**Background**

An agricultural rental firm hires out crop-spraying drones by the day. It needs a folding six-arm drone frame with its liquid tank, landing gear and power distribution. Customers load the machines into vans, refill them in the field and return them dirty, so frames are knocked, dropped and hosed down. The firm fits its own rotors, pump, battery and flight electronics. It needs 5,000 frames a year.

**Goals**

- Carry 20 L (20 kg) of spray at a take-off mass of 51 kg.
- Fold, unfold, and change tank or battery by one person without tools.
- Folded, without rotors: at most 1,250 x 700 x 960 mm.
- Frame with empty tank: at most 12.5 kg.
- Keep a brim-full tank in place at 3 g, even upside down.
- Survive a level 3 g landing at take-off mass, and stand full on a 15° slope.
- Protect the electronics to IP65. Everything else must drain and withstand pesticide, sun and washing.
- Give a filling opening at least 80 mm clear.

**Constraints**

- Rotor units clamp on round arm ends of 40 mm outside diameter, with the rotor axis 30 mm from the end. Each lifts up to 190 N and sweeps an 800 mm circle, which may not cross another circle or the body.
- The 14-cell battery (51.8 V, 8 kg, 236 x 91 mm in plan, with a recess for a catch in each end) is lowered from above on to a blade connector. It gives 100 A in hover and 460 A for seconds at full thrust.
- The pump (8 L/min, 12 mm hose) hangs under the tank, which needs at least 200 mm to the ground.

---

The rotors set the size. Six 800 mm circles have to clear each other and the body, yet the folded frame may be only 1,250 mm long. Full thrust is 6 x 190 = 1,140 N against a weight of 500 N, so full thrust sizes the arms and landing sizes the legs. The tank sits in the middle, where emptying it hardly moves the balance.

**Where six long arms go**

Arms that pull off would pack smallest, but a hire customer will lose one, and each needs a power connector that is handled daily. I hinge them all.

The side arms use 755 mm tubes. If they hung down from a hinge 600 mm up, their ends, 766 mm out, would meet the ground. So they fold flat along the body, the front pair aft and the rear pair forward. The rear pair lies 58 mm higher: a 40 mm tube then passes over the bolt lugs of the lower arm's locking sleeve with 58 - 20 - 35.5 = 2.5 mm to spare. Sprung C-shaped rests hold the folded arms.

Nose and tail arms have nowhere to lie flat. Their tubes are 520 mm, short enough to hang straight down and end 83 mm above the ground. The closest rotors, tail and rear side, are then 913 mm apart.

The tubes are woven carbon, 40 x 37 mm. At the socket's mouth a side arm sees 190 N x 661 mm = 126 N m, which on a section modulus of 1,683 mm³ is 75 MPa, against some 500 MPa for woven carbon. Aluminium of the same size would also carry it, but would add about 0.85 kg over six arms.

**Locking an arm straight**

An over-centre clamp is quick, but its grip depends on an adjustment that wears or gets altered. I use a threaded sleeve. The socket is a trough round rather more than half of the tube, and the arm's root fitting closes the rest. Together they form a barrel with a thread and a cone. The sleeve slides over it and turns about one and a half turns at 12 mm lead until cone meets cone.

Each pivot is an 8 mm stainless pin in two bronze bushes, since a bare nylon eye would wear with daily folding. At nose and tail, lift presses the tube up into its trough, and the pin has to hold the root up with 190 x (501 - 75)/75 = 1,080 N. At the side arms the moment at the hinge is 190 x 736 mm = 140 N m, most of it through the eye and pin. Two webs under the eye carry it from the saddle. At 4 mm thick they would see about 70 MPa by estimate, against about 100 MPa for damp glass-filled nylon. That factor of 1.4 is below the 1.5 usual for airframes, so they are 5 mm thick: 70 x 4/5 = 56 MPa, a factor of 1.8. That is a critical place and must be tested. The decks round the pin are another: about 3.5 mm thick, they would bear up to 140,000/52/(8 x 3.5) = 96 MPa, so they must be thickened or bushed.

**A body with a hole in it**

The tank must drop through the body to stay low. A stack of cut plates would be light and simple to start, but gives no sealed box. A single moulding round the tank would be nearly 700 mm long and would carry all bending in plastic. I choose two moulded housings joined by two aluminium box beams, 25 x 50 x 2 mm. The three rear rotors give the most, 363 N m about the middle, so 181 N m a beam. On about 2,800 mm³ through the bolt and latch holes that is about 65 MPa, against 240 MPa yield.

The front housing holds the electronics and is the sealed one. A silicone gasket straddles a tongue on its rim, and eight screws squeeze its narrow bead by 1 mm. Cables enter through slit seals, and the pump's plug screws by hand into a socket under the nose. The rear housing holds the battery, which must come out at the top, so I let water in and out again: 24 holes of 5 mm drain its cells.

The beams also carry the power. Each holds a plus and minus pair of 16 mm², with 50 A in hover (3 A/mm²) and 230 A for seconds. Moulded liners keep the leads from the bolts. Motor leads run inside the arms and plug into a distribution board in the front housing.

**Tank and battery**

The tank is blow moulded in HDPE, which resists the chemicals and makes sump, shoulders and handle in one piece. Its shoulders stand on the beams, and four guides centre the sump. Straps over the top would hold it too, but would lie across the handle and could be left slack. Instead a quarter-turn latch under each beam reaches 10 mm into a niche in the sump. Open, its lever sticks out where it is seen.

A brim-full tank weighs about 23 kg, so 3 g upside down is 680 N, or 340 N a latch. The latch levers on the beam's edge, and its M5 bolt sees 340 x 20.7/5.5 = 1,280 N, against about 6,400 N at yield.

The battery slides between ribs on to two ledges, and two sprung catches snap into the recesses in its ends.

**Landing gear**

Legs, skids and braces are 25 x 1.5 mm aluminium tube in moulded clamps, so a bent tube can be replaced alone. The legs splay 15° to a 573 mm track. A level 3 g landing puts 375 N on each leg. Even without the brace's help that is 375 x 129 mm / 614 mm³ = 79 MPa in the leg. The skid stands on foam near its ends and sees 375 x 178/614 = 109 MPa.

**Making and assembling 5,000**

That volume pays for injection moulds, above all for the repeated pieces, such as 60,000 sleeve halves a year. The structural mouldings are PA6-GF30 with 0.6° of draft on walls and ribs. The sleeve is split lengthwise so that its inner thread needs no unscrewing core. Covers are ASA for the sun. Beams and gear tubes are sawn, drilled where needed and anodised.

Liners, guides and latches go on the beams first, then the housings. The landing gear is bolted up loose, lined up by the beams, and only then clamped. Sockets, battery connector and board follow, then the arms with their leads, the covers, and last the tank. In service an arm comes off once the covers are open, its lead is unplugged at the board and drawn out, and its pin is removed.

**Against the brief**

- Payload: I estimate 21.5 L brim-full; to be confirmed by filling the first tanks. Take-off at 51 kg leaves 51 - 11.3 - 20 - 8 = 11.7 kg for rotors, pump and electronics, whose mass the firm must confirm.
- Thrust of 190 N: tubes and beams have ample static margin; the pin's decks must be strengthened; fatigue at the beams' holes, the root fittings, with a factor of 1.8 by estimate, the pins and the sockets are to be tested.
- Rotor circles: met, 113 mm apart at the closest pair and 17 mm clear of the body with its sleeves.
- Folded size: met, 1,124 x 623 x 885 mm of 1,250 x 700 x 960 mm.
- Mass: 11.3 kg of 12.5 kg by estimate, without sleeve switches and pack strap; to be weighed.
- No tools for arms, tank or battery: met, and one person can lift the tank empty. Full, it is 23 kg raised 520 mm to shoulder height, too much for one by usual guides; the firm must be asked whether filling in place will do.
- Tank at 3 g: the bolts hold; latch nose, niche and guides are to be tested.
- Landing at 3 g: the tubes hold; the moulded clamps and brackets need drop tests.
- Slope of 15°: met. Even with all the mass 700 mm up it would tip only at 22°.
- IP65, front housing only: to be tested. The bead is squeezed less where the cover bows between screws.
- Drainage: the rear housing has its holes; the cells under the front lids still need theirs; beams, skids and folded side arms lie level and drain mainly through their ends, which is to be tested, as is resistance to spray, sun and washing. Nylon, HDPE and the caps' polypropylene need UV-stabilised grades, not specified yet.
- Filling opening: met, 91 mm against 80 mm.
- Room under the tank: met, 261 mm against 200 mm; the pump's 8 L/min is to be tested.
- Current: within the connectors' ratings, at the tightest 460 A of 480 A; heating at 460 A is to be tested.

**Loose sleeves, loose pack**

I accept none of these weak spots. A 3 g landing on one skid alone doubles its stress to about 217 MPa, close to yield; a 2 mm wall would bring it to 173 MPa, and the firm has yet to say whether it wants that. The hanging nose and tail arms are not latched. Loose, they could swing in a van and hit a loader, so a hook-and-loop strap on each brace goes round the arm and draws it against its rubber stop. Round both tubes it needs up to 2 x 243 + 102 = 588 mm, and it is 750 mm long. In flight it stays wound on the brace. Nothing signals a sleeve left loose, so it belongs on the pre-flight list. A switch at each socket must keep the rotors from starting until its sleeve is home, yet never stop them in flight; its wiring has to be worked out. The battery catches let go at about 100 N by estimate: enough for the 78 N pack upside down, but not for a violent tumble. A strap with a hand buckle must hold it, and goes on the same list because it could be left slack; its anchors have to be worked out. The main supply has no fuse, because a blown one would drop the aircraft. A short could start a fire, so the pack's own protection must be shown to cut off a dead short before release. A handle window of 70 x 24 mm would be tight for a gloved hand, and a 23 kg tank could slip from it. So it is about 83 x 48 mm. Filler cap and battery leave hardly any more length, and it must still be tried with gloves.

The sleeve switches and the pack's strap are missed needs: the model that follows has neither. Both hold up its release, and so do the pin's decks, the drain holes under the front lids and the trial of the handle.

design.py (build123d, millimetres) builds the pieces and their assembly, and ends with product, the parts list, where each made piece names the folder of its shop programs. Its other words: bodies: what moves as one, the first standing still; joins: how the copies of a body hold; joints: a tree, each at 0 in the pose drawn; after: joints that move first; holds_by: the pair that keeps a setting, or hand, or load; stops: copies that meet at the end of a range; followers: pushed along until they touch; cables: drawn only; order: each copy with the way it comes from, and how far; show: about six seconds of the product at work; comes_out: pulls right out; slings: cloth or cord fast to two bodies; limbs: a latch, tab or flap that bends as part of its piece; carries: the load of its use; yearly: how many are made in a year; spec: the ratings, loads, sizes and flows of such a product; tools: tool points with their payload. Part 1 of 4:

FILE: design.py
"""Folding six-arm airframe of a 20 L crop-spraying drone, folded for transport. The nose points to -y."""
import math
from functools import cache

from build123d import *


DRAFT = 0.6  # on walls and ribs of the mouldings
SHUT_OFF = 4  # the lean of a window's edge, or a step of the parting, where the halves of a mould shut on each other
WALL, RIB, THREAD_ANGLE = 3, 2, 55
CORNER_R = 1  # the inside corners of the mouldings
CORNER_DEEP, CORNER_LEAST, CORNER_ANGLES = 5, 6.5, (45, 140)  # depth, length and turn of a corner that is rounded; in a narrower wedge the radius would leave a lump
# These corners of housings, rear cover and end socket run out in a point or on a parting line, and leave no room for the radius
FRONT_SHARP = [(66, -308, 590), (51, -312, 608), (125, -289, 587), (124, -277, 572), (142, -257, 600), (156, -222, 634), (166, -121, 626), (144, -104, 619)]
REAR_SHARP, COWL_SHARP, END_SHARP = [(50, 306, 629), (159, 170, 605), (205, 248, 686)], [(154, 251, 709), (122, 186, 696)], [(18, 18, 33)]
ADD, CUT, COMMON = Mode.ADD, Mode.SUBTRACT, Mode.INTERSECT

# Arms. In a hinge's frame x runs along the opened arm from the pivot, y points to the side it folds to, and z is the pin.
TUBE_D, TUBE_BORE = 40, 37  # the 40 mm clamp size of the propulsion units
TUBE_START, LONG_TUBE, SHORT_TUBE = 11, 755, 520
PIVOT_OFFSET = 22
PIVOT_X, PIVOT_Y = 203.5, 204
FRONT_Z, REAR_Z, END_Z = 600, 658, 636
FRONT_SWEEP, REAR_SWEEP = 23, 25
NOSE_Y, TAIL_Y = -348, 338
PIN_D, PIN_GRIP, EYE_D, EYE_HALF = 8, 28, 20, 24.3
TROUGH_BORE, TROUGH_R, TROUGH_EDGE = 20.1, 24, 9
SEAT_X, FACE_X, CONE_X, TIP_X, TIP_R = -23, 22, 69, 75, 22
THREAD_LEAD, THREAD_R, THREAD_PLAY = 12, 26, 0.5  # two starts, so that the halves of a sleeve are alike
THREAD_AT = (40, 46, 52)
SLEEVE_X0, SLEEVE_X1, SLEEVE_R, SLEEVE_TRAVEL = 26, 84, 29, 78
SLEEVE_EARS, SLEEVE_EAR_Z, SLEEVE_EAR_D, SLEEVE_LUG, SLEEVE_RING_X = (31, 68), 31.7, 7.6, 3.5, 80
ROOT_SCREWS, ROOT_HEAD, BACKING_FOOT, BACKING_END = (27, 64), 23.4, 10.5, 9
SOCKET_BOLTS, SOCKET_HOLE, SOCKET_PLAY = [(-14, -14), (1, -14)], 4.5, 0.15  # the play is that of each side
SOCKET_ROOT = -22.3  # it stands off the floor of its pocket by more than the vestige of its gate
FLANGE_T, END_FLANGE, END_PAD, END_PAD_MID, END_PAD_SCREWS = 4, 5, (45, 34), 8, (40, 29)
END_HOLE, END_BOSS, END_RECESS, END_WALL = 5.5, 5.4, 12.5, 2.6  # for four M5 bolts right through the housing
CRADLE_W, CRADLE_L, CRADLE_SLOT, CRADLE_GAP = 14, 5.5, 8.3, 2.4  # the gap takes the washer
HEEL_RISE, HEEL_REACH, HEEL_Z, HEEL_T = 14.5, 20, (-9, 9), 2.8  # the stop of a hanging arm, from its pivot
GUSSET_Z, EYE_WEB = (-18, 18), 5  # the outer gussets and the webs under the eye, which take the thrust from the saddle to the pin
HEEL_PAD, HEEL_PAD_R = (14, 42, 5), 2  # the rubber that it falls on
BUSH_PRESS = 0.1  # the decks keep the bushes in
CORE_D, SIGNAL_D, MAIN_D, PUMP_D = 4.5, 3, 8.5, 5  # silicone cores of 4 and 16 mm2, a sheathed signal pair, and 4 x 0.5 mm2
SEAL_HOLE, SEAL_ROW, SEAL_PITCH, MAIN_PITCH, LEAD_SLOT, LEAD_CHANNEL = 25, 6, 5.5, 10, (15, 24), 8.5  # an XT90 plug passes each of them
BUNG_T, BUNG_BACK = 10, 60

# Beams, housings and covers
BEAM_X, BEAM_W, BEAM_H, BEAM_WALL, BEAM_R, BEAM_L = 144.5, 25, 50, 2, 1, 336  # 25 x 50 x 2 stock tube
BOLT_X = BEAM_X - 6  # the bolts stand by the inner wall, and leave the outer half of a beam to the leads
BELLY = 566
BEAM_TOP = BELLY + BEAM_H
DECK_T = 3
DECK = BEAM_TOP + DECK_T
BOLT_SEAT = DECK + 1.4  # the deck under the outer bolts, which take the thrust
SHOULDER_HALF, POCKET_HALF = 34, 24.3
SHOULDER_TOP = FRONT_Z + SHOULDER_HALF
FRONT_PLAN = [(0, -362), (116, -325), (170, -186), (165, -104)]
FRONT_RIM, NOSE_RIM = 643, 717
FRONT_ROOTS = [(168, -150), (170, -186), (142.2, -257.6)]
WELL_X, WELL_FLOOR, WELL_FRONT = 100, 596, -258  # the well for the board
STEP_Y, SEAL_DECK = -168, 630  # ahead of the beams the deck steps up, over the bends of the leads
TIE_RIB_Y, STOUT_RIB, BOLT_BOX, BOLT_BOX_TOP = -240, 2.8, 10.2, 662  # the ribs that carry the thrust to the beams
INNER_WALL = [(0, -333), (85, -307), (WELL_X + 1.5, -276), (WELL_X + 1.5, -90)]
INNER_TIP = 1.5  # that wall at the height of the nose; its draft makes it 3.3 at the deck
HOOD_SCREWS = [(76, -329, 708), (152.5, -211.5, 659), (155.5, -118, 647), (52, -111.5, 647)]
HOOD_WEBS = [(3, -9, 3, 693), (8, -3, 6.4, SEAL_DECK), (9, 0, 3, DECK), (0, 7, 6, 622)]  # the way to the wall, the web and the floor of each boss
HOOD_TOP, HOOD_RIDGE, HOOD_SKIRT = (100, -172, 764), (0, -182, 779), 2.6
GASKET_T, GASKET_SQUEEZE, GASKET, TONGUE, TONGUE_H = 2.6, 1, (-0.3, 3), (0.8, 2), 1.5  # their edges are set in from the plan
GASKET_BACK, GASKET_BEAD = 1.2, (0.5, 1.7)  # over the tongue, and the edges of the bead that stands on it
LOOM_SEAL_X, MAIN_SEAL, MAIN_SEAL_TURN = -64, (119, -222), 40  # the first lies on the axis of the front arm
PUMP_AT, PUMP_SEAT, PUMP_HOLE = (22, -288), 582, 16.2  # for an M12 panel socket to IEC 61076-2-101
LID_T, LID_CENTRE, LID_SCREWS, ANTENNA_HOLE = 2.5, (-13, -2), [(-13, -24), (-13, 20)], 6
REAR_PLAN = [(163, 89), (163, 254), (74, 289), (64, 315), (0, 328)]
REAR_RIM, REAR_FLOOR = REAR_Z + SHOULDER_HALF, 588
REAR_ROOTS = [(163, 140), (163, 252)]
BAY_X, BAY_BACK, BATTERY = 122, 186, (236, 91)  # the bay of the 236 x 91 pack
DRAIN_D, FLOOR_DRAINS = 5, [(28, 193), (75, 193), (52, 252), (95, 252), (122, 251)]  # one in each cell of the rear housing's floor
DECK_DRAINS, SHOULDER_DRAINS = [(128.7, 101), (128.7, 120), (128.7, 151.5), (155.8, 156)], [(175, 163), (172, 190), (168.5, 247)]  # those of the deck open beside the beam
SEAT_Z, SEAT_EDGE, SEAT_Y, BAY_LEAD_IN = 578, 106, (92, 162), 30  # the ledges that the pack stands on
CATCH_Y, CATCH_W, CATCH_T, CATCH_X, CATCH_BITE, CATCH_SCREWS = 130.5, 22, 2.6, 125.4, 3, (135, 147)
CATCH_FOOT, CATCH_NOTCH, CATCH_TIP, CATCH_ON, CATCH_OFF = 627, 660, 671, 20, 60  # three heights, and the slopes of its nose
COWL_SCREWS = [(140, 111), (96, 205), (42, 310), (203, 180), (176, 241)]
COWL_SHELF, COWL_HUMP, COVER_WALL = 699, 739, 2.2
COVER_HOLE, COVER_WELL = 4.1, 6.8
DOCK_Y, DOCK_SCREWS, DOCK_SIZE, DOCK_POLES = 207, 55, (130, 32), 14
TIE_T, TIE_Y, TIE_SCREWS = 2, 85, [(135, 636), (135, 676)]
REST_X, REST_Y, REST_RISE, REST_W, REST_PAD, REST_SCREWS = 172, 122, 42, 16, (17, 23), (12.5, 18.5)
REST_REACH = PIVOT_X + PIVOT_OFFSET - REST_X
LINER_X, LINER_WEB, LINER_LIP, LINER_PLAY, LINER_START, BOLT_SEAL = -2, 1.8, 2, 0.1, 0.8, (7.4, 1.9)
GUIDE_Y, GUIDE_Z, GUIDE_HALF, GUIDE_SCREWS, GUIDE_FLOOR = 68, 579, 16, (-7, 7), 3.5
RING_Z, RING_SCREWS, RING_EYE = 580, 20, 13
BOARD_Z, BOARD_T, BOARD_Y, BOARD_SIZE = 604, 2, -200, (190, 162)
TRAY_Y, TRAY_SIZE, TRAY_LEGS, TRAY_TOP = (-222, -150), (126, 68), (54, 24), 635
SOCKET_X, MOTOR_SOCKETS, AUX_SOCKETS, MAIN_SOCKET, PUMP_HEADER = 82, (-185, -160, -210), (-141, -127), (74, -257), (50, -268)
# The plug standards: length, width, height, pitch of the poles, pin, pitch of two signal pins. Minus is at the chamfered end.
XT90, XT30, XT30_SIGNAL, POWER_PLUG = (21, 10, 16, 11, 4.5, 5), (10.2, 5.2, 12, 5, 2, 0), (10.2, 10, 12, 5, 2, 6), (30, 15, 16, 15, 6, 0)
SIGNAL_PIN, SHEATH, BOOT = 0.8, 16, 24

# Landing gear
TRACK, SKID_L, LEG_Y, SPLAY = 573, 800, 127, 15
GEAR_D, GEAR_WALL, SKID_PILOT, FOAM_D, FOAM_BORE, FOAM_L = 25, 1.5, 2.3, 50, 23, 190  # 25 x 1.5 stock tube
SKID_CHAMFER = 0.4  # outside and inside, at both open ends
STRAP_W, STRAP_D = 25, 45  # of an arm strap, wound on its brace
SKID_Z, BRACE_Z, BRACE_L, LEG_L, LEG_START = FOAM_D / 2, 198, 444, 536.5, 14.5
CLAMP_D, CLAMP_BORE, REAMED_BORE, SKID_SEAT, SLIT, EAR_AT, EAR_HALF, LEAD_IN = 31, 25.2, 25.05, 25.3, 2, 20, 5, 0.8
TEE_HALF, TEE_HIGH, TEE_EARS, BRACE_EARS, BRACKET_EARS, BRACKET_DEEP = 21, 42, 36, 33, 56, 63
LEG_GRIP = 24.9  # a brace tee's seat for the leg, so that its screws close it on the leg before the brace stops them
BRACKET_T, BRACKET_BOLTS, SHOULDER_BORE = 4, 29, 21

# Tank
TANK_WALL, TANK_EDGE, TANK_BLEND = 2.8, 7, 3
TANK_RIDGE, TANK_CORNER, TANK_CREST, TANK_KNEE = (0, -170, 798), (106, -157, 780), (92, -33, 808), (175, -100, 682)
SUMP_X, SUMP_Y, SUMP_CORNER, SUMP_Z, KEEL_Z, CROWN = 121, 79, (96, 47), 305, 293, 0.02
FILLER, FILLER_TILT, NECK_D, NECK_TOP, NECK_THREAD, NECK_PITCH = (0, -120, 853), 12, 100, -5, 18, 4
CAP_D, CAP_H, CAP_WALL, VENT_D, VENT_BORE, VENT_TOP = 127, 27, 2.5, 16, 11.6, 4.5
TETHER_T, TETHER_W, TETHER_R, TETHER_REACH = 1.5, 14, 14, 70
TETHER_RING, TETHER_EYE = (NECK_D + 13, NECK_D + 0.1), (VENT_D + 13, VENT_D + 1)
BEAD_Z = -2 * TETHER_R + 0.2
OUTLET_Y, OUTLET_D, OUTLET_Z, OUTLET_HOLE, OUTLET_PITCH, OUTLET_THREAD = -15, 44, 280, 25, 4, 11
NECK_ROOT, OUTLET_ROOT, NECK_START, OUTLET_START = NECK_D / 2 - 1.4, OUTLET_D / 2 - 1.4, -21, 3.6  # threads
RIDGE_TIP, CAP_PLAY, RELIEF_START, CAP_RELIEF, OUTLET_FLOOR = 0.8, 0.2, 0.4, 6, -2
THREAD_CHAMFER = 1.5  # at 45 degrees to below the root, at both ends of a cap's thread, so that the ridge runs out blunt
SEAL_T, CAP_SEAL, OUTLET_PAD = 2.5, (NECK_D + 0.6, NECK_D - 12), (OUTLET_D + 0.6, OUTLET_HOLE + 2)
OUTLET_WELL, STRAINER_D, STRAINER_WALL, STRAINER_TOP, STRAINER_FLANGE = -15.5, 24, 1.5, 45, (29.6, 2)  # the strainer stands on the floor of the cap's well
STRAINER_WINDOW, STRAINER_ROWS, STRAINER_NIP = 13, [(3, 22), (24, 43)], 0.1  # the nip is that of its flange in the pad
FOOT_AT, FOOT_H = (85, 50), 44
PUMP_PILOT, PUMP_BOSS = 2.4, 11  # for a 2.9 tapping screw

# Tank latches. One turns under the middle of each beam, and its nose stands over the ledge of a niche in the sump.
SPACER_D, SPACER_L, LATCH_PLAY, LATCH_TURN = 10, 10, 0.25, 90  # it turns on a round spacer for M5
LATCH_BITE, LATCH_HALF, LATCH_WALL, LATCH_HUB, LATCH_LEAD_IN = 10, 12, 2.6, 16, 1  # the bite is the reach of its nose into the niche
LATCH_H, LATCH_TIP = SPACER_L - LATCH_PLAY, SUMP_X - LATCH_BITE - BOLT_X
LEVER_HALF, LEVER_L, LEVER_TAB, LUG_L, LUG_H = 9, 45, (20, 22), 5, 4  # the tab, by its length and depth, is for a finger
DETENT_HALF, PIP_AT, PIP_D, PIP_H = 4, 14, 3.8, 1.4  # the leaf of the detent, and its pip
DETENT_ROOT = LEVER_L - LATCH_WALL - CORNER_R
NICHE_DEEP, NICHE_HALF, NICHE_HIGH, NICHE_LIP, NICHE_DRAFT, LEDGE_GAP = 14, 24, 20, 4, 2, 1  # width and height are those of its back wall
LEDGE_Z = BELLY - LATCH_H - LEDGE_GAP
HEAD_ROOM, HEAD_ROOM_HIGH = 8, 9  # in the tank's shoulder, from the axis of a latch's bolt and from the beam

# ---------------------------------------------------------------- drafted features
def tan(angle):
    return math.tan(math.radians(angle))


def both(half):
    """A whole outline from its +x half, which is listed from front to rear."""
    return [*half, *((-x, y) for x, y in reversed(half) if x)]


def box(x0, x1, y0, y1):
    return [(x0, y0), (x1, y0), (x1, y1), (x0, y1)]


def inset(outline, by):
    """The outline with each side moved inward."""
    sides = list(zip(outline, outline[1:] + outline[:1]))
    hand = math.copysign(1, sum(a[0] * b[1] - a[1] * b[0] for a, b in sides))
    inward = [Vector(a[1] - b[1], b[0] - a[0]).normalized() * hand for a, b in sides]
    moved = [Vector(p) + (m + n) * (by / (1 + m.dot(n))) for p, m, n in zip(outline, inward[-1:] + inward, inward)]
    return [(p.X, p.Y) for p in moved]


def prism(outline, z0, z1, draft=DRAFT, on=Plane.XY):
    """An outline extruded from z0 to z1, narrowing by its draft on the way."""
    ends = ((outline, z0), (inset(outline, abs(z1 - z0) * tan(draft)), z1))
    foot, top = ([on.from_local_coords((x, y, z)) for x, y in points] for points, z in ends)
    walls = [(foot[k - 1], foot[k], top[k], top[k - 1]) for k in range(len(outline))]
    return Solid(Shell([Face(Wire.make_polygon(points)) for points in (foot, top, *walls)]))


def post(at, d, z0, z1, draft=DRAFT, on=Plane.XY):
    """A round boss or core pin from z0 to z1, narrowing by its draft on the way."""
    base = Plane(on.from_local_coords((*at, z0)), x_dir=on.x_dir, z_dir=on.z_dir * math.copysign(1, z1 - z0))
    high = abs(z1 - z0)
    return Solid.make_cone(d / 2, d / 2 - high * tan(draft), high, base) if draft else Solid.make_cylinder(d / 2, high, base)


def hole(at, d, z0, z1, on=Plane.XY):
    return post(at, d, z0, z1, 0, on)


def rib(a, b, tip, root, thick=RIB, on=Plane.XY):
    """A rib from a to b, as thick as given at its tip and thicker toward its root."""
    side = Vector(a[1] - b[1], b[0] - a[0]).normalized() * (thick / 2)
    corners = (Vector(a) - side, Vector(b) - side, Vector(b) + side, Vector(a) + side)
    return prism([(p.X, p.Y) for p in corners], tip, root, -DRAFT, on)


def hexagon(at, across_flats, turn=0):
    r = across_flats / math.sqrt(3)
    return [(at[0] + r * math.cos(math.radians(turn + 60 * k)), at[1] + r * math.sin(math.radians(turn + 60 * k))) for k in range(6)]


def sides(*solids):
    """Each feature, and its mirror image on the other side of the centre plane."""
    return [*solids, *(s.mirror(Plane.YZ) for s in solids)]


def facet(a, b, c):
    """The plane through three corners, which run anticlockwise as seen from outside."""
    return Plane(a, z_dir=(Vector(b) - Vector(a)).cross(Vector(c) - Vector(a)))


def faceted(facets, wall=0, mirrored=True):
    """The convex body behind the facets and their mirror images, set in by wall."""
    planes = list(facets)
    if mirrored:
        flip = lambda v: Vector(-v.X, v.Y, v.Z)
        planes += [Plane(flip(f.origin), z_dir=flip(f.z_dir)) for f in facets if abs(f.z_dir.X) > 1e-6]
    body = Solid.make_box(900, 1000, 1000, Plane((-450, -500, 0)))
    for plane in planes:
        body = body.split(plane.offset(-wall), keep=Keep.BOTTOM)
    return body.solid()


def thread(lead, turns, root, crest, tip):
    """A right-handed ridge about z that starts on +x; its foot is sunk in the wall that carries it."""
    foot = root + math.copysign(0.5, root - crest)
    wide = tip + 2 * abs(crest - foot) * tan(THREAD_ANGLE / 2)
    section = [(foot, 0, -wide / 2), (crest, 0, -tip / 2), (crest, 0, tip / 2), (foot, 0, wide / 2)]
    return Solid.sweep(Face(Wire.make_polygon(section)), Edge.make_helix(lead, lead * turns, root), is_frenet=True)


def turned(profile, axis=Axis.Z):
    """A body of revolution from (radius, height) corners."""
    place = (lambda r, h: (r, 0, h)) if axis == Axis.Z else (lambda r, h: (h, 0, r))
    return Solid.revolve(Face(Wire.make_polygon([place(r, h) for r, h in profile])), 360, axis)


def wall_facet(a, b, z, lean=DRAFT):
    """The wall over the line from a to b, which leans outward as it rises."""
    out = Vector(b[1] - a[1], a[0] - b[0]).normalized()
    return Plane((*a, z), z_dir=(out.X, out.Y, -tan(lean)))


def level(z, way=1):
    return Plane((0, 0, z), z_dir=(0, 0, way))


def corners(x, y):
    return [(i * x, j * y) for i in (1, -1) for j in (1, -1)]


def eased(outline, cut, *which):
    """The outline with some corners, or all, cut off."""
    points = []
    for k, p in enumerate(outline):
        near = (outline[k - 1], outline[(k + 1) % len(outline)])
        steps = [Vector(p) + (Vector(q) - Vector(p)).normalized() * cut for q in near] if k in which or not which else [Vector(p)]
        points += [(s.X, s.Y) for s in steps]
    return points


def each_way(outline, half, on=Plane.XY):
    """An outline extruded to both sides of the parting, with draft."""
    return prism(outline, 0, half, on=on).fuse(prism(outline, 0, -half, on=on)).solid()


def inside_corners(part, deep=CORNER_DEEP, but=()):
    """The edges where two flat walls or ribs, both that deep, meet in an inside corner; but not those with their middle at one of the places, on either side."""
    flats, found = {}, []
    for face in part.faces().filter_by(GeomType.PLANE):
        for edge in face.edges():
            flats.setdefault(edge, []).append((face, edge % 0.5))
    for edge, pair in flats.items():
        middle = Vector(abs(edge.center().X), edge.center().Y, abs(edge.center().Z))
        if len(pair) == 2 and edge.length > CORNER_LEAST and all((middle - Vector(place)).length > 2 for place in but):
            (first, along), (second, _) = pair
            hollow = first.normal_at().cross(second.normal_at()).dot(along) < 0 and CORNER_ANGLES[0] < first.normal_at().get_angle(second.normal_at()) < CORNER_ANGLES[1]
            if hollow and any(all(face.is_inside(edge @ (k / 10) + face.normal_at().cross(way) * deep, 0.01) for face, way in pair) for k in (1, 3, 5, 7, 9)):
                found.append(edge)
    return found


def pad(on, size, screws, ribs_u, ribs_v, deep=14, boss=4.4):
    """A ribbed seat with four bosses, standing out from a wall."""
    w, h = size
    rim = box(-w, w, -h, h)
    with BuildPart() as seat:
        add(prism(rim, 0, -deep, -DRAFT, on))
        add(prism(inset(rim, RIB), 0, -deep, DRAFT, on), mode=CUT)
        add([rib((u, 1 - h), (u, h - 1), 0, -deep, on=on) for u in ribs_u] + [rib((1 - w, v), (w - 1, v), 0, -deep, on=on) for v in ribs_v])
        add([prism(box(u - boss, u + boss, v - boss, v + boss), 0, -deep, -DRAFT, on) for u, v in corners(*screws)] if screws else [])
    return seat.part.solid()


# ---------------------------------------------------------------- frames
def hinge(pivot, along, fold):
    along, fold = Vector(along), Vector(fold)
    return Plane(Vector(pivot) - fold * PIVOT_OFFSET, x_dir=along, z_dir=along.cross(fold))


def side_hinge(side, end, z, sweep):
    c, s = math.cos(math.radians(sweep)), math.sin(math.radians(sweep))
    return hinge((side * PIVOT_X, end * PIVOT_Y, z), (side * c, end * s, 0), (side * s, -end * c, 0))


def lengthwise(frame):
    """The same frame with its z along the arm."""
    return Plane(frame.origin, x_dir=frame.y_dir, z_dir=frame.x_dir)


def in_plan(frame, x, y):
    p = frame.from_local_coords((x, y, 0))
    return (p.X, p.Y)


def end_pad(frame):
    return Plane(frame.from_local_coords((SEAT_X, END_PAD_MID, 0)), x_dir=frame.z_dir, z_dir=frame.x_dir)


def rest_pad(side, end):
    """The rests on the front housing reach up to the rear arms, those on the rear housing down to the front arms."""
    z = REAR_Z - REST_RISE if end < 0 else FRONT_Z + REST_RISE
    return Plane((side * REST_X, end * REST_Y, z), x_dir=(0, -side * end, 0), z_dir=(side, 0, 0))


HINGES = [side_hinge(side, -1, FRONT_Z, FRONT_SWEEP) for side in (1, -1)] + [side_hinge(side, 1, REAR_Z, REAR_SWEEP) for side in (1, -1)]
HINGES += [hinge((0, y, END_Z - PIVOT_OFFSET), (0, math.copysign(1, y), 0), (0, 0, -1)) for y in (NOSE_Y, TAIL_Y)]
FRONT_HINGE, REAR_HINGE, NOSE_HINGE, TAIL_HINGE = HINGES[0], HINGES[2], HINGES[4], HINGES[5]
FOLDS = [90 + FRONT_SWEEP] * 2 + [90 + REAR_SWEEP] * 2 + [90] * 2
ALONG_X = Plane.YZ  # sketch in y and z
ALONG_Y = Plane.ZX  # sketch in z and x
NECK = Plane(FILLER, x_dir=(1, 0, 0), z_dir=(0, -tan(FILLER_TILT), 1))


# ---------------------------------------------------------------- arms and hinges
def ridge(station, root, crest, half_turn):
    """One ridge of the locking thread, which crosses +y at the station."""
    swept = thread(THREAD_LEAD, half_turn / 180, root, crest, 1.7)
    return swept.rotate(Axis.Z, 90 - half_turn).rotate(Axis.Y, 90).translate((station - THREAD_LEAD * half_turn / 360, 0, 0))


def barrel(start, bore):
    """The tube that socket and root fitting form between them, with the cone that the sleeve closes on."""
    return turned([(bore, start), (TROUGH_R, start), (TROUGH_R, CONE_X), (TIP_R, TIP_X), (bore, TIP_X + 0.2)], Axis.X)


def channel(radius, x0, x1):
    """A round-bottomed way along x that is open toward the fold."""
    way = hole((0, 0), 2 * radius, x0 - 1, x1 + 1, ALONG_X).fuse(prism(box(-radius, radius, x0 - 1, x1 + 1), 0, 60, -DRAFT, ALONG_Y)).solid()
    for x, out in ((x0, -1), (x1, 1)):
        way = way.split(Plane((x, 0, 0), z_dir=(out, -tan(DRAFT), 0)), keep=Keep.BOTTOM)
    return way.solid()


def lead_slot(at):
    (w, h), (u, v) = LEAD_SLOT, at
    return eased(box(u - w / 2, u + w / 2, v - h / 2, v + h / 2), 2)


@cache
def trough():
    with BuildPart() as half:
        add(barrel(TUBE_START - 2, TROUGH_BORE - 1))
        add([ridge(x, TROUGH_R, THREAD_R, 118).rotate(Axis.X, 180) for x in THREAD_AT])
        add(prism([(0, TROUGH_EDGE), (62, TROUGH_EDGE), (TIP_X + 1, 3), (TIP_X + 1, 40), (0, 40)], -30, 30, 0), mode=CUT)
    return half.part


def make_side_socket():
    back, root = -POCKET_HALF, SOCKET_ROOT
    with BuildPart() as socket:
        walls = [box(x, x + t, back, TROUGH_EDGE) for x, t in ((root, 2.8), (TUBE_START - 3.2, 3.2), (FACE_X - 3.2, 3.2))] + [box(root, FACE_X, TROUGH_EDGE - 3, TROUGH_EDGE)]
        add([each_way(wall, 25) for wall in walls])
        add(each_way(box(root + 1, TUBE_START - 2, SOCKET_BOLTS[0][1] - 1.4, SOCKET_BOLTS[0][1] + 1.4), 25))
        add(each_way(box(root + 1, TUBE_START - 2, back + 0.4, -5), 1.5))
        add([post(at, 10, 0, z) for at in SOCKET_BOLTS for z in (25, -25)])
        add(channel(LEAD_CHANNEL + 2.5, root + 1, TUBE_START - 2).split(Plane.XZ.offset(2 - TROUGH_EDGE), keep=Keep.TOP))
        # the root is a wedge that slips into the drafted pocket of the shoulder, and the bolts draw the decks on to it
        wedge = box(-40, 40, SOCKET_PLAY - POCKET_HALF, POCKET_HALF - SOCKET_PLAY)
        add(prism(wedge, SEAT_X, FACE_X + 1, -DRAFT, ALONG_X), mode=COMMON)
        add(prism(inset(wedge, 1), SEAT_X, FACE_X + 1, -45, ALONG_X), mode=COMMON)
        add(trough())
        add([channel(TROUGH_BORE, TUBE_START - 0.6, TIP_X + 1), channel(LEAD_CHANNEL, SEAT_X - 1, TUBE_START + 1)], mode=CUT)
        add([post(at, d, 0, z, -0.5) for at, d in (*((b, SOCKET_HOLE) for b in SOCKET_BOLTS), (LID_CENTRE, ANTENNA_HOLE)) for z in (30, -30)], mode=CUT)
        fillet(inside_corners(socket.part), CORNER_R)
    return socket.part


def make_end_socket():
    front, cheek = SEAT_X + FLANGE_T, 33
    low, high = END_PAD_MID - END_PAD[1], END_PAD_MID + END_PAD[1]
    with BuildPart() as pockets:  # the ribbing of one cheek
        for x0, x1 in ((front + 1.5, -8), (-6, 5), (7, 18)):
            add([prism(box(x0, x1, y0, y1), cheek, 10) for y0, y1 in ((-12, -3.5), (-1.5, 7))])
        add(channel(TROUGH_R - 0.4, SEAT_X, FACE_X), mode=CUT)
        add(prism(eased(box(front + 1.5, 18, 10.5, 37), 7, 2), cheek, PIN_GRIP))
        add(post((0, PIVOT_OFFSET), 19, PIN_GRIP - 1, cheek + 1), mode=CUT)
        spokes = [(19 * math.cos(math.radians(a)), PIVOT_OFFSET + 19 * math.sin(math.radians(a))) for a in (0, 60, 120, 180)]
        add([rib((0, PIVOT_OFFSET), end, cheek + 1, PIN_GRIP - 1, 1.8) for end in spokes], mode=CUT)
        add(post((0, PIVOT_OFFSET), 15, cheek, PIN_GRIP))
    with BuildPart() as socket:
        add(each_way(box(SEAT_X - 2, front + 0.4, low, high), END_PAD[0]))
        add(each_way(box(SEAT_X - 2, SEAT_X + END_FLANGE + 0.4, END_PAD_MID, high), END_PAD[0]))  # thicker under the two screws that take the thrust
        split(bisect_by=ALONG_X.offset(SEAT_X))
        add(each_way(eased(box(front - 1, 20.4, -14.4, 39.4), 8, 2), cheek))
        add(turned([(0, front - 1), (TROUGH_R + 0.5, front - 1), (TROUGH_R + 0.5, FACE_X - 1), (0, FACE_X + 1)], Axis.X).split(Plane.XZ.offset(1 - TROUGH_EDGE), keep=Keep.TOP))
        add(trough())
        add([pockets.part, pockets.part.mirror(Plane.XY)], mode=CUT)
        with BuildPart():  # the cheeks run out into the trough's edges, which carry the pull of the thrust
            add(turned([(TROUGH_R - 2, 19), (cheek - 1, 19), (cheek - 1, 21.5), (THREAD_R + 2.4, 23.5), (THREAD_R + 0.3, SLEEVE_X0 - 0.3), (THREAD_R, 30), (TROUGH_R - 0.2, 34.5), (TROUGH_R - 2, 36)], Axis.X))
            edge = TROUGH_EDGE - 0.05
            add(each_way([(18, -6), (38, -6), (38, edge), (SLEEVE_X0, edge), (23.5, 10.5), (21.8, 13.5), (20, 20), (18, 20)], cheek), mode=COMMON)
            add([prism(box(17, 39, -3.4, 4), way * cheek, way * (THREAD_R - 0.4)) for way in (1, -1)], mode=CUT)
        stay = rib((front - 1, 29), (-8, 29), END_PAD[0], PIN_GRIP - 1, 2.6).split(Plane((front + 1, 0, END_PAD[0] - 0.5), z_dir=(1, 0, 1)), keep=Keep.BOTTOM)
        add([stay, stay.mirror(Plane.XY)])
        add(channel(TROUGH_BORE, front + 0.5, TIP_X + 1), mode=CUT)
        add(prism(box(-24.4, 24.4, front + 0.2, 30), TROUGH_EDGE - 0.3, 60, -DRAFT, ALONG_Y), mode=CUT)
        add(hole((0, PIVOT_OFFSET), PIN_D + 0.1, -40, 40), mode=CUT)
        add([hole((END_PAD_MID + y, z), END_HOLE, SEAT_X, front + 2, ALONG_X) for z, y in corners(*END_PAD_SCREWS)], mode=CUT)
        add(prism(lead_slot((0, 0)), front + 1, SEAT_X, -DRAFT, ALONG_X), mode=CUT)
        fillet(inside_corners(socket.part, 7, END_SHARP), CORNER_R)
    return socket.part


def make_heel_pad():
    with BuildPart() as rubber:
        with BuildSketch():
            RectangleRounded(*HEEL_PAD[:2], HEEL_PAD_R)
        extrude(amount=HEEL_PAD[2])
    return rubber.part


def bush_seat(way):
    """The seat of a pivot bush, with its lead-in and the shoulder that the bush stops on."""
    r, floor = (SINTERED_BUSH_OD - BUSH_PRESS) / 2, EYE_HALF - SINTERED_BUSH_L
    profile = [(0, 0), (r - 0.5, 0), (r - 0.4, floor), (r, floor), (r, EYE_HALF - 0.4), (r + 0.4, EYE_HALF), (0, EYE_HALF)]
    return turned([(r, way * z) for r, z in profile]).translate((0, PIVOT_OFFSET, 0))


def make_root_fitting():
    foot = TROUGH_EDGE + 1
    heel = PIVOT_OFFSET + HEEL_RISE  # meets the pad in the nose or tail socket when the arm hangs plumb
    with BuildPart() as fitting:
        add(barrel(TUBE_START - 0.6, TUBE_D / 2 + 0.05))
        add([ridge(x, TROUGH_R, THREAD_R, 75) for x in THREAD_AT])
        split(bisect_by=Plane.XZ.offset(-foot), keep=Keep.BOTTOM)
        add(prism(box(-EYE_HALF, EYE_HALF, TUBE_START - 3.2, TUBE_START - 0.05), PIVOT_OFFSET, foot, on=ALONG_Y))
        add(prism(box(-EYE_HALF, EYE_HALF, TUBE_START - 3.2, TUBE_START - 0.05), PIVOT_OFFSET, PIVOT_OFFSET + 5, on=ALONG_Y))
        add(hole((0, PIVOT_OFFSET), EYE_D, -EYE_HALF, EYE_HALF))
        with BuildPart():
            add([rib((z, -4), (z, TUBE_START - 3), foot, PIVOT_OFFSET, EYE_WEB, ALONG_Y) for z in GUSSET_Z])
            add(prism([(-2.4, foot + 2.4), (TUBE_START - 3.2, foot), (TUBE_START - 1, foot), (TUBE_START - 1, 20), (-2.4, 20)], -EYE_HALF, EYE_HALF, 0), mode=COMMON)
        with BuildPart() as gussets:
            add([rib((z, -4), (z, 24), heel + 1, foot, HEEL_T - 0.4, ALONG_Y) for z in (*HEEL_Z, *GUSSET_Z)])
            add(rib((-19, HEEL_REACH - 1.6), (19, HEEL_REACH - 1.6), heel + 1, foot, 3.2, ALONG_Y))
            add(prism([(-3, 29), (-3, 21), (TUBE_START - 1, 21), (TUBE_START - 1, foot + 1), (23.6, foot + 1), (HEEL_REACH, heel), (6, heel - 0.3)], -22, 22, 0), mode=COMMON)
            add(hole((0, 0), TUBE_D + 2, 0, 30, ALONG_X), mode=CUT)
        add([bush_seat(1), bush_seat(-1)], mode=CUT)
        for x in ROOT_SCREWS:
            with Locations(Plane((x, ROOT_HEAD, 0), z_dir=(0, 1, 0))):
                CounterSinkHole(2.2, 4.6, 10, 90)
    return fitting.part


def make_root_backing():
    x0, x1, bore = ROOT_SCREWS[0] - BACKING_END, ROOT_SCREWS[1] + BACKING_END, TUBE_BORE / 2 - 0.12
    with BuildPart() as backing:
        add([post((0, x), 10, BACKING_FOOT, bore, -DRAFT, ALONG_Y) for x in ROOT_SCREWS])
        add(hole((0, 0), 2 * bore - 2, x0, x1, ALONG_X), mode=COMMON)
        add(turned([(bore - 3, x0), (bore, x0 + 0.5), (bore, x1 - 0.5), (bore - 3, x1)], Axis.X))
        split(bisect_by=Plane.XZ.offset(-BACKING_FOOT), keep=Keep.BOTTOM)
        add([hole((0, x), d, BACKING_FOOT, top, ALONG_Y) for x in ROOT_SCREWS for d, top in ((5, BACKING_FOOT + 6), (4.3, 20))], mode=CUT)
    return backing.part


def make_sleeve_half():
    bore, tail, ring = THREAD_R + THREAD_PLAY, TUBE_D / 2 + 0.3, SLEEVE_RING_X
    cone, ears = (TROUGH_R - TIP_R) / (TIP_X - CONE_X), [(x, way * SLEEVE_EAR_Z) for x in SLEEVE_EARS for way in (1, -1)]
    inside = [(tail + 0.5, SLEEVE_X1), (tail, SLEEVE_X1 - 0.6), (tail, ring + 1.2), (21.3, ring + 1), (21.3, ring - 1), (tail, ring - 1.2), (tail, TIP_X + 1.6),
              (TIP_R - cone, TIP_X + 1), (bore, TIP_X - (bore - TIP_R) / cone), (bore, SLEEVE_X0 + 0.8), (bore + 0.6, SLEEVE_X0)]
    with BuildPart() as sleeve:
        add(turned([(0, SLEEVE_X0), (bore + 0.6, SLEEVE_X0), (SLEEVE_R, SLEEVE_X0 + 0.3), (SLEEVE_R, 65), (24.4, 80), (24.4, SLEEVE_X1 - 0.6), (tail + 0.5, SLEEVE_X1), (0, SLEEVE_X1)], Axis.X))
        split(bisect_by=Plane.XZ, keep=Keep.BOTTOM)
        add(prism(box(-SLEEVE_EAR_Z, SLEEVE_EAR_Z, SLEEVE_EARS[0] - 3.4, SLEEVE_EARS[1] + 3.4), 0, SLEEVE_LUG, on=ALONG_Y))
        add([post((z, x), SLEEVE_EAR_D, 0, SLEEVE_LUG, on=ALONG_Y) for x, z in ears])
        add(turned([(0, SLEEVE_X0), (0, SLEEVE_X1), *inside], Axis.X), mode=CUT)
        add([ridge(x + THREAD_LEAD / 4, bore, TROUGH_R + THREAD_PLAY, 75) for x in (THREAD_AT[0] - THREAD_LEAD / 2, *THREAD_AT)])
        flute = turned([(0, SLEEVE_X0 + 1), (1.6, SLEEVE_X0 + 4), (1.6, 68), (0, 68)], Axis.X).translate((0, SLEEVE_R + 1, 0))
        add([flute.rotate(Axis.X, a) for a in range(-35, 36, 7)], mode=CUT)
        add([hole((z, x), 3.3, 0, 8, ALONG_Y) for x, z in ears], mode=CUT)
    return sleeve.part


def arm_tube(length):
    with BuildPart() as tube:
        with BuildSketch(ALONG_X.offset(TUBE_START)):
            Circle(TUBE_D / 2)
            Circle(TUBE_BORE / 2, mode=CUT)
        extrude(amount=length)
        add([hole((0, x), 4.2, 0, TUBE_D, ALONG_Y) for x in ROOT_SCREWS], mode=CUT)
    return tube.part


def make_long_tube():
    return arm_tube(LONG_TUBE)


def make_short_tube():
    return arm_tube(SHORT_TUBE)


def keyed(length, width):
    return eased(box(-length / 2, length / 2, -width / 2, width / 2), width / 4, 1, 2)


BUNG_D, BUNG_OPENING = TUBE_BORE + 2, inset(keyed(*XT90[:2]), 0.3)


def make_lead_bung():  # parks the motor plug and keeps it from rattling; a cord draws both out of the tube
    with BuildPart() as bung:
        with BuildSketch():
            Circle(BUNG_D / 2)
            Polygon(*BUNG_OPENING, align=None, mode=CUT)
        extrude(amount=BUNG_T)
    return bung.part


JAW_T, JAW_W, JAW_WRAP, JAW_ROOT = 4.2, 20, 48, 50  # it lets go at about 35 N, twice the pull of an arm with its motor at 0.5 g sideways


def jaw_outline(grow):
    """The C of an arm rest. Its long jaw springs over the tube; the short one is a stiff ledge. Both flare out to let the tube in."""
    inner, outer = TUBE_D / 2 - grow, TUBE_D / 2 + JAW_T + grow
    at = lambda r, a: (REST_REACH + r * math.cos(math.radians(a)), REST_RISE + r * math.sin(math.radians(a)))
    lip = lambda p, rise, way: [p, (p[0] + 9 + grow, p[1] + rise * way), (p[0] + 8 + grow, p[1] + (rise + 2.8 + 2 * grow) * way)]
    with BuildLine() as line:
        ThreePointArc(at(inner, JAW_WRAP), at(inner, 180), at(inner, 270))
        ThreePointArc(at(outer, JAW_WRAP + 2), at(outer, 180), at(outer, 268))
        Polyline(*lip(at(inner, JAW_WRAP), 4.5, 1), at(outer, JAW_WRAP + 2))
        Polyline(*lip(at(inner, 270), 3.5, -1), at(outer, 268))
    return line.wire()


def make_arm_rest():
    """x points away from the housing, y toward the tube, z along it."""
    half, (wide, high) = REST_W / 2, REST_PAD
    stem = [(FLANGE_T - 1, -12), (9, -12), (REST_REACH - 9, REST_RISE - 20), (REST_REACH - 21, REST_RISE + 4), (9, 14), (FLANGE_T - 1, 14)]
    with BuildPart() as rest:
        add(each_way(box(-2, FLANGE_T + 0.1, -high, high), wide))
        split(bisect_by=ALONG_X)
        add(each_way(stem, half))
        pocket = [(FLANGE_T, -9), (7.8, -9), (REST_REACH - 9, REST_RISE - 15.9), (REST_REACH - 18, REST_RISE + 3), (10.5, 11), (FLANGE_T, 11)]
        add([prism(pocket, z * half, z * 1.5) for z in (1, -1)], mode=CUT)
        add(hole((REST_REACH, REST_RISE), TUBE_D + 3, -half, half), mode=CUT)
        add([Solid.make_loft([jaw_outline(0), jaw_outline(-JAW_W / 2 * tan(2 * DRAFT)).translate((0, 0, z))], ruled=True) for z in (JAW_W / 2, -JAW_W / 2)])
        add([hole((y, z), 4.4, 0, FLANGE_T + 0.2, ALONG_X) for z, y in corners(*REST_SCREWS)], mode=CUT)
    return rest.part


# ---------------------------------------------------------------- housings
def shoulder_outline(frame, into):
    """A shoulder in plan; its root reaches that far into the housing's wall."""
    reach, roots = (30, FRONT_ROOTS) if frame is FRONT_HINGE else (50, REAR_ROOTS)
    return eased([in_plan(frame, FACE_X, -32), in_plan(frame, FACE_X, reach), *((x - into, y) for x, y in roots)], 5, 0, 1)


def hinge_pocket(frame, grow=0, out=40):
    return prism(box(-POCKET_HALF - 0.3 - grow, 90, -POCKET_HALF - grow, POCKET_HALF + grow), SEAT_X - grow, out, -DRAFT, lengthwise(frame))


def lead_way(frame):
    x, y = in_plan(frame, SEAT_X - 7, 0)
    return prism(lead_slot((y, frame.origin.Z)), x + 16, x - 14, on=ALONG_X)


def shoulder(frame, bosses):
    """Two ribbed decks with the pocket for socket and arm root between them."""
    z, outline = frame.origin.Z, shoulder_outline(frame, 2.2)
    lead_x, lead_y = in_plan(frame, SEAT_X - 7, 0)
    with BuildPart() as cells:
        for way in (1, -1):
            edge, floor = z + way * SHOULDER_HALF, z + way * 1.5
            with BuildPart() as half:
                add(prism(inset(outline, 2.4 if way > 0 else 3.3 if frame is FRONT_HINGE else 2.7), edge, floor))
                over = [in_plan(frame, x, y) for x, y in box(SEAT_X - 2.4, 40, -POCKET_HALF - (3.9 if way > 0 and frame is FRONT_HINGE else 3), 90)]
                add(prism(over, z + way * PIN_GRIP, z, -DRAFT), mode=CUT)
                add(prism(box(lead_x - 20, lead_x + 12, lead_y - LEAD_SLOT[0] / 2 - 3.2, lead_y + LEAD_SLOT[0] / 2 + 2.4), z + way * (LEAD_SLOT[1] / 2 + 2.4), z, -DRAFT), mode=CUT)
                lines = [((SEAT_X - 1.6, -45), (SEAT_X - 1.6, 90)), ((11, -26), (11, 52)), ((-50, -7), (FACE_X, -7)), ((SEAT_X - 1, 11), (FACE_X, 11)), ((-60, 34), (FACE_X, 34))]
                lines += [((-50, y), (SEAT_X - 1, y)) for y in (-25.8, 17) if frame is FRONT_HINGE]
                add([rib(in_plan(frame, *a), in_plan(frame, *b), edge + way, floor - way, RIB if frame is FRONT_HINGE and a[0] < -30 else 1.7) for a, b in lines], mode=CUT)
                if way > 0:
                    add([post(at, 8, edge + 1, floor - 1, -DRAFT) for at in bosses], mode=CUT)
    with BuildPart() as lug:
        add(prism(outline, z + SHOULDER_HALF, z - SHOULDER_HALF))
        add([cells.part, hinge_pocket(frame)], mode=CUT)
        add([hole(in_plan(frame, *at), d, z - PIN_GRIP - 1, z + PIN_GRIP + 1) for at, d in (((0, PIVOT_OFFSET), PIN_D + 0.1), *((b, SOCKET_HOLE) for b in SOCKET_BOLTS))], mode=CUT)
        add([hole(at, 4, z + SHOULDER_HALF, z + SHOULDER_HALF - 7) for at in bosses], mode=CUT)
    return lug.part.solid()


def end_recess(frame, grow=0, out=60):
    w, h = END_PAD
    return prism(box(-w - 2 - grow, w + 2 + grow, -h - 2 - grow, h + 2 + grow), -END_RECESS - grow, out, -DRAFT, end_pad(frame))


def recess_wall(frame, wall):
    """The wall behind a recess, drafted for the core."""
    on, (w, h) = end_pad(frame), END_PAD
    ends = sorted(on.offset(d).origin.Y for d in (-END_RECESS - wall, 40))
    return prism(box(-w - 2.4 - wall, w + 2.4 + wall, *ends), on.origin.Z + h + 2.3 + wall, BELLY - 1, -DRAFT)


def end_seat(frame):
    return pad(end_pad(frame), END_PAD, END_PAD_SCREWS, (-28, -17, 17, 28), (-26, 26), END_RECESS + 4.5, END_BOSS)


def end_holes(frame):
    """For the bolts of the nose or tail socket, and for the seal of its lead."""
    back = -END_RECESS - 5
    return [*(hole(at, END_HOLE, 0, back, end_pad(frame)) for at in corners(*END_PAD_SCREWS)), hole((0, 0), SEAL_HOLE, SEAT_X + 1 - END_RECESS, SEAT_X + back, lengthwise(frame))]


def seat_holes(on, screws, deep=7):
    return [hole(at, 5, 0, -deep, on) for at in corners(*screws)]


def beam_notch(y0, y1):
    return prism(box(BEAM_X - BEAM_W / 2 - 0.2, BEAM_X + BEAM_W / 2 + 0.2, y0, y1), BEAM_TOP, BELLY - 1, -DRAFT)


def bolt_seat(end):
    y = end * (LEG_Y + BRACKET_BOLTS)
    return prism(box(BAY_X + 2 if end > 0 else BOLT_X - BOLT_BOX, BOLT_X + BOLT_BOX, y - 10, y + 10), BEAM_TOP + 2, BOLT_SEAT, 0)


def beam_holes(end):
    return sides(*(hole((BOLT_X, end * (LEG_Y + k * BRACKET_BOLTS)), 5.5, BEAM_TOP - 1, BOLT_SEAT + 1) for k in (1, -1)))


def above_rim(lift=0):
    """All that lies over the front housing's rim, which is level at the rear and climbs to the nose."""
    knee, nose = FRONT_PLAN[2][1], FRONT_PLAN[0][1]
    far = FRONT_RIM + 2 * (NOSE_RIM - FRONT_RIM)
    return prism([(2 * nose - knee, far + lift), (knee, FRONT_RIM + lift), (0, FRONT_RIM + lift), (0, 900), (2 * nose - knee, 900)], -300, 300, 0, ALONG_X)


def below_rim(lift):
    return Solid.make_box(560, 520, 400, Plane((-280, -530, 480))).cut(above_rim(lift)).solid()


def rim_band(edges, low, high):
    """A band round the front housing's rim: its edges are set in from the plan, and its heights count from the rim."""
    with BuildPart() as band:
        add(prism(inset(both(FRONT_PLAN), edges[0]), 630, 730, 0))
        add([prism(inset(both(FRONT_PLAN), edges[1]), 630, 730, 0), below_rim(low), above_rim(high)], mode=CUT)
    return band.part


NOSE = facet((*FRONT_PLAN[0], NOSE_RIM), (0, -346, 662), (*FRONT_PLAN[1], 701))
FRONT_BACK = FRONT_PLAN[3][1]
FRONT_WALLS = [(FRONT_PLAN[1], FRONT_PLAN[2], SHOULDER_TOP), (FRONT_PLAN[2], FRONT_PLAN[3], SHOULDER_TOP), (FRONT_PLAN[3], (0, FRONT_BACK), DECK)]
FRONT_FACETS = [NOSE, *(wall_facet(*w) for w in FRONT_WALLS), Plane((0, -325, 589), z_dir=(0, -23, -66)), level(BELLY, -1), level(740)]
LAMP_A, LAMP_B, LAMP_TOP = (55, -315), (127, -292), 618

LAMP_FACETS = [wall_facet(LAMP_A, LAMP_B, LAMP_TOP), wall_facet((55, -200), LAMP_A, LAMP_TOP, 16), wall_facet(LAMP_B, (127, -200), LAMP_TOP, 4),
               wall_facet((127, -268), (55, -268), LAMP_TOP), level(BELLY + 2, -1), level(632)]


@cache
def front_room(share=1.0):
    """The hollow of the front housing: the nose, the well for the board, and the decks over the beams."""
    t = share * WALL
    with BuildPart() as raised:
        add(prism(box(-200, 200, WELL_FRONT + WALL - t, -90), BEAM_TOP + t, 560, -DRAFT))
        add(prism(box(-200, 200, WELL_FRONT + WALL - t - 0.2, STEP_Y + t), SEAL_DECK - WALL + t, 560, -DRAFT))
        add(prism(box(t - WALL - WELL_X, WELL_X + WALL - t, -300, -80), SEAL_DECK + 1, WELL_FLOOR - WALL + t), mode=CUT)
    with BuildPart() as room:
        add(faceted(FRONT_FACETS, share * 3.4))
        add(sides(faceted(LAMP_FACETS, t, False)))
        add([raised.part, recess_wall(NOSE_HINGE, share * END_WALL), post(PUMP_AT, 23 + 2 * t, PUMP_SEAT + t, 560, -DRAFT)], mode=CUT)
    return room.part


def hood_boss_cores():
    x, y, z = HOOD_SCREWS[-1]
    return sides(post((x, y), 4.4, WELL_FLOOR - WALL - 1, HOOD_WEBS[-1][-1] - WALL))


def make_front_housing():
    lid_bosses = [in_plan(FRONT_HINGE, *at) for at in LID_SCREWS]
    with BuildPart() as under:  # open from below, for the beams and the leads
        add(prism(inset(both([(143.2, WELL_FRONT + 1), *FRONT_PLAN[2:]]), 2.9), BELLY - 1, SEAL_DECK - WALL))
        add(prism(box(-200, 200, STEP_Y - 1, -90), SEAL_DECK, BEAM_TOP), mode=CUT)
        add(prism(box(-WELL_X - WALL, WELL_X + WALL, -300, -80), SEAL_DECK + 1, WELL_FLOOR - WALL), mode=CUT)
        gap = BEAM_X - BEAM_W / 2 - 0.8
        add([rib((-gap, -152), (gap, -152), BELLY, DECK), rib((-WELL_X, -204), (WELL_X, -204), BELLY, DECK)], mode=CUT)
        add([rib((x, WELL_FRONT), (x, -100), BELLY, DECK) for x in (-68, 0, 68)], mode=CUT)
        add(rib((-170, TIE_RIB_Y), (170, TIE_RIB_Y), BELLY, SEAL_DECK, STOUT_RIB), mode=CUT)  # ties the two shoulders together
    with BuildPart() as panel:  # the sunk field of the two nose faces
        add(prism([(z, x) for x, z in both([(0, 706), (108, 690), (123, 618), (125, 540)])], -400, -270, 0, ALONG_Y))
        add(faceted([NOSE], 1), mode=CUT)
    y = -LEG_Y - BRACKET_BOLTS
    box_ribs = [((WELL_X + 1.5, y + k * BOLT_BOX), (170, y + k * BOLT_BOX)) for k in (1, -1)] + [((BOLT_X + k * BOLT_BOX, FRONT_BACK - 1), (BOLT_X + k * BOLT_BOX, y - BOLT_BOX)) for k in (1, -1)]
    with BuildPart() as crown:  # the ribs round the outer bolt rise into the cover
        add(sides(*(rib(a, b, BOLT_BOX_TOP, 560, STOUT_RIB - 0.4) for a, b in box_ribs)))
        add(prism(inset(both(FRONT_PLAN), 8), FRONT_RIM - 4, BOLT_BOX_TOP + 1, 35), mode=COMMON)
    with BuildPart() as ribs:
        add(prism(inset(both(INNER_WALL), -INNER_TIP / 2), NOSE_RIM, 560, -DRAFT))
        add(prism(inset(both(INNER_WALL), INNER_TIP / 2), NOSE_RIM, 560), mode=CUT)
        add(sides(*(rib(a, b, tip, 560, 1.6) for a, b, tip in (
            ((WELL_X + 1.5, -128), (170, -128), 643), ((WELL_X + 1.5, TIE_RIB_Y), (150, TIE_RIB_Y), 646), ((98, -283), (140, -283), 684), (INNER_WALL[1], FRONT_PLAN[1], 700),
            ((28, -325), (34, -360), 712), ((58, -315), (64, -350), 710)))))
        add(sides(*(rib(a, b, BOLT_BOX_TOP, 560, STOUT_RIB - 0.4) for a, b in box_ribs)))
        add(sides(*(rib(at[:2], (at[0] + dx, at[1] + dy), at[2], 560, web) for at, (dx, dy, web, _) in zip(HOOD_SCREWS, HOOD_WEBS))))
        add(sides(bolt_seat(-1)))
        add(above_rim(-3), mode=CUT)
        add([crown.part, *sides(*(post(at[:2], 8, at[2], 560, -DRAFT) for at in HOOD_SCREWS))])
        add([post((x, mid + y), 7, BOARD_Z, WELL_FLOOR - 2, -DRAFT) for mid in TRAY_Y for x, y in corners(*TRAY_LEGS)])
        add(front_room(0.5), mode=COMMON)
    with BuildPart() as housing:
        add(faceted(FRONT_FACETS + [wall_facet(*w, -DRAFT) for w in FRONT_WALLS]))
        add([above_rim(-TONGUE_H), panel.part, end_recess(NOSE_HINGE)], mode=CUT)
        across = Vector(LAMP_B) - Vector(LAMP_A)
        flutes = [Vector(LAMP_A) + across * (k / 10) for k in range(3, 10)]
        add(sides(faceted(LAMP_FACETS, 0, False), *(rib((p.X, p.Y + 1), (p.X + 0.3, p.Y - 0.9), BELLY + 2, LAMP_TOP + 8, 2.6) for p in flutes)))
        add(sides(shoulder(FRONT_HINGE, lid_bosses)))
        grille = Plane((REST_X, -REST_Y, BELLY + 13.5), x_dir=(0, 1, 0), z_dir=(1, 0, 0))
        add([end_seat(NOSE_HINGE), *sides(pad(rest_pad(1, -1), REST_PAD, REST_SCREWS, (0,), (0,), 8), pad(grille, (REST_PAD[0], 11), None, (-8, 0, 8), (0,), 8))])
        add(sides(prism(box(BEAM_X - 13, BEAM_X + 13, FRONT_BACK - 1, -90), DECK, BEAM_TOP)))
        add([front_room(), under.part, *sides(beam_notch(FRONT_BACK - 5, FRONT_BACK + 1))], mode=CUT)
        add([ribs.part, rim_band(TONGUE, -TONGUE_H - 0.5, 0)])
        add(sides(*(hole(at, SEAL_HOLE, SEAL_DECK - WALL - 1, SEAL_DECK + 1) for at in (in_plan(FRONT_HINGE, LOOM_SEAL_X, 0), MAIN_SEAL))), mode=CUT)
        add(sides(lead_way(FRONT_HINGE), *seat_holes(rest_pad(1, -1), REST_SCREWS), hole(in_plan(FRONT_HINGE, *LID_CENTRE), ANTENNA_HOLE, FRONT_Z, SHOULDER_TOP)), mode=CUT)
        add([*beam_holes(-1), *end_holes(NOSE_HINGE), post(PUMP_AT, 23, PUMP_SEAT, 560, -DRAFT), *hood_boss_cores()], mode=CUT)
        with BuildPart(mode=CUT) as sill:  # cores out the sill
            add(prism(box(-END_PAD[0], END_PAD[0], NOSE_Y - SEAT_X + 3, NOSE_Y - SEAT_X + END_RECESS), BELLY, END_Z - END_PAD_MID - END_PAD[1] - 2 - WALL))
            fillet(sill.edges().group_by(Axis.Z)[-1].sort_by(Axis.Y)[-1], CORNER_R)
        add([hole(PUMP_AT, PUMP_HOLE, PUMP_SEAT, PUMP_SEAT + WALL), *(hole(at, BOLT_SEAL[0], 0, -BOLT_SEAL[1], end_pad(NOSE_HINGE)) for at in corners(*END_PAD_SCREWS))], mode=CUT)
        add(sides(*(hole((x, y), 4, z, z - 6) for x, y, z in HOOD_SCREWS), *(post((x, y), 3.6, z - 5, web[-1]) for (x, y, z), web in zip(HOOD_SCREWS, HOOD_WEBS))), mode=CUT)
        add([hole((x, mid + y), 2.4, BOARD_Z, WELL_FLOOR - 1.5) for mid in TRAY_Y for x, y in corners(*TRAY_LEGS)], mode=CUT)
        add(sides(hole((BOLT_X, -LEG_Y - BRACKET_BOLTS), BOLT_SEAL[0], BOLT_SEAT, BOLT_SEAT - BOLT_SEAL[1])), mode=CUT)
        add(sides(hole((RING_Z, RING_SCREWS), 3.4, FRONT_BACK - 5, FRONT_BACK + 1, ALONG_Y)), mode=CUT)
        fillet(inside_corners(housing.part, but=FRONT_SHARP), CORNER_R)
    return housing.part


REAR_FRONT = REAR_PLAN[0][1]
REAR_FACETS = [wall_facet((0, REAR_FRONT), REAR_PLAN[0], REAR_RIM), wall_facet(*REAR_PLAN[:2], REAR_RIM), wall_facet(*REAR_PLAN[1:3], REAR_RIM, 5),
               wall_facet((74, 296), (0, 296), REAR_RIM, 5), level(BELLY, -1), level(720)]
TAIL_FACETS = [wall_facet((80, 273), REAR_PLAN[3], REAR_RIM, 5), wall_facet(*REAR_PLAN[3:], REAR_RIM, 8), wall_facet((0, 260), (80, 260), REAR_RIM), level(BELLY, -1), level(720)]
CHANNEL_END = BEAM_L / 2 + 1
TOWERS = [(*COWL_SCREWS[0], 4), (*COWL_SCREWS[1], 4), (DOCK_SCREWS, DOCK_Y, 5)]


def rear_hull(wall):
    with BuildPart() as hull:
        add([faceted(REAR_FACETS, wall), faceted(TAIL_FACETS, wall)])
        add(prism(inset([(164, BELLY), (215, REAR_FLOOR), (400, REAR_FLOOR), (400, 500), (164 - 2 * 51, BELLY - 2 * 28)], -wall), -200, 200, 0, ALONG_X), mode=CUT)
    return hull.part


def bay_plan(grow=0):
    return box(-BAY_X - grow, BAY_X + grow, 40, BAY_BACK + grow)


def battery_bay():
    """It narrows down to the ledges, and widens again below them."""
    waist = inset(bay_plan(), (REAR_RIM - SEAT_Z) * tan(DRAFT))
    return [prism(bay_plan(), REAR_RIM, SEAT_Z), prism(waist, SEAT_Z, BELLY - 1, -DRAFT)]


def battery_seat():
    """A ledge on the side of the bay, ribbed underneath."""
    with BuildPart() as ledge:
        add(prism(box(SEAT_EDGE, BAY_X, *SEAT_Y), SEAT_Z, SEAT_Z - WALL))
        ribs_y = [SEAT_Y[0] + 3 + k * (SEAT_Y[1] - SEAT_Y[0] - 6) / 4 for k in range(5)]
        add([rib((SEAT_EDGE + 1, y), (BAY_X, y), BELLY, SEAT_Z - 1) for y in ribs_y])
        split(bisect_by=Plane((SEAT_EDGE, 0, SEAT_Z - WALL - 1), z_dir=(0.62, 0, 1)))
    return ledge.part


@cache
def rear_room(share=1.0):
    with BuildPart() as room:
        add(rear_hull(share * 2.8))
        add([prism(bay_plan(share * 2), REAR_RIM + 1, BELLY - 1, -DRAFT), recess_wall(TAIL_HINGE, share * END_WALL)], mode=CUT)
        deck, foot = BEAM_TOP + share * DECK_T, CHANNEL_END + (BEAM_TOP - 560) * tan(SHUT_OFF)
        add(prism([(60, 560), (foot, 560), (CHANNEL_END - share * DECK_T * tan(SHUT_OFF), deck), (60, deck)], -200, 200, 0, ALONG_X), mode=CUT)  # its end is the window for the leads
    return room.part
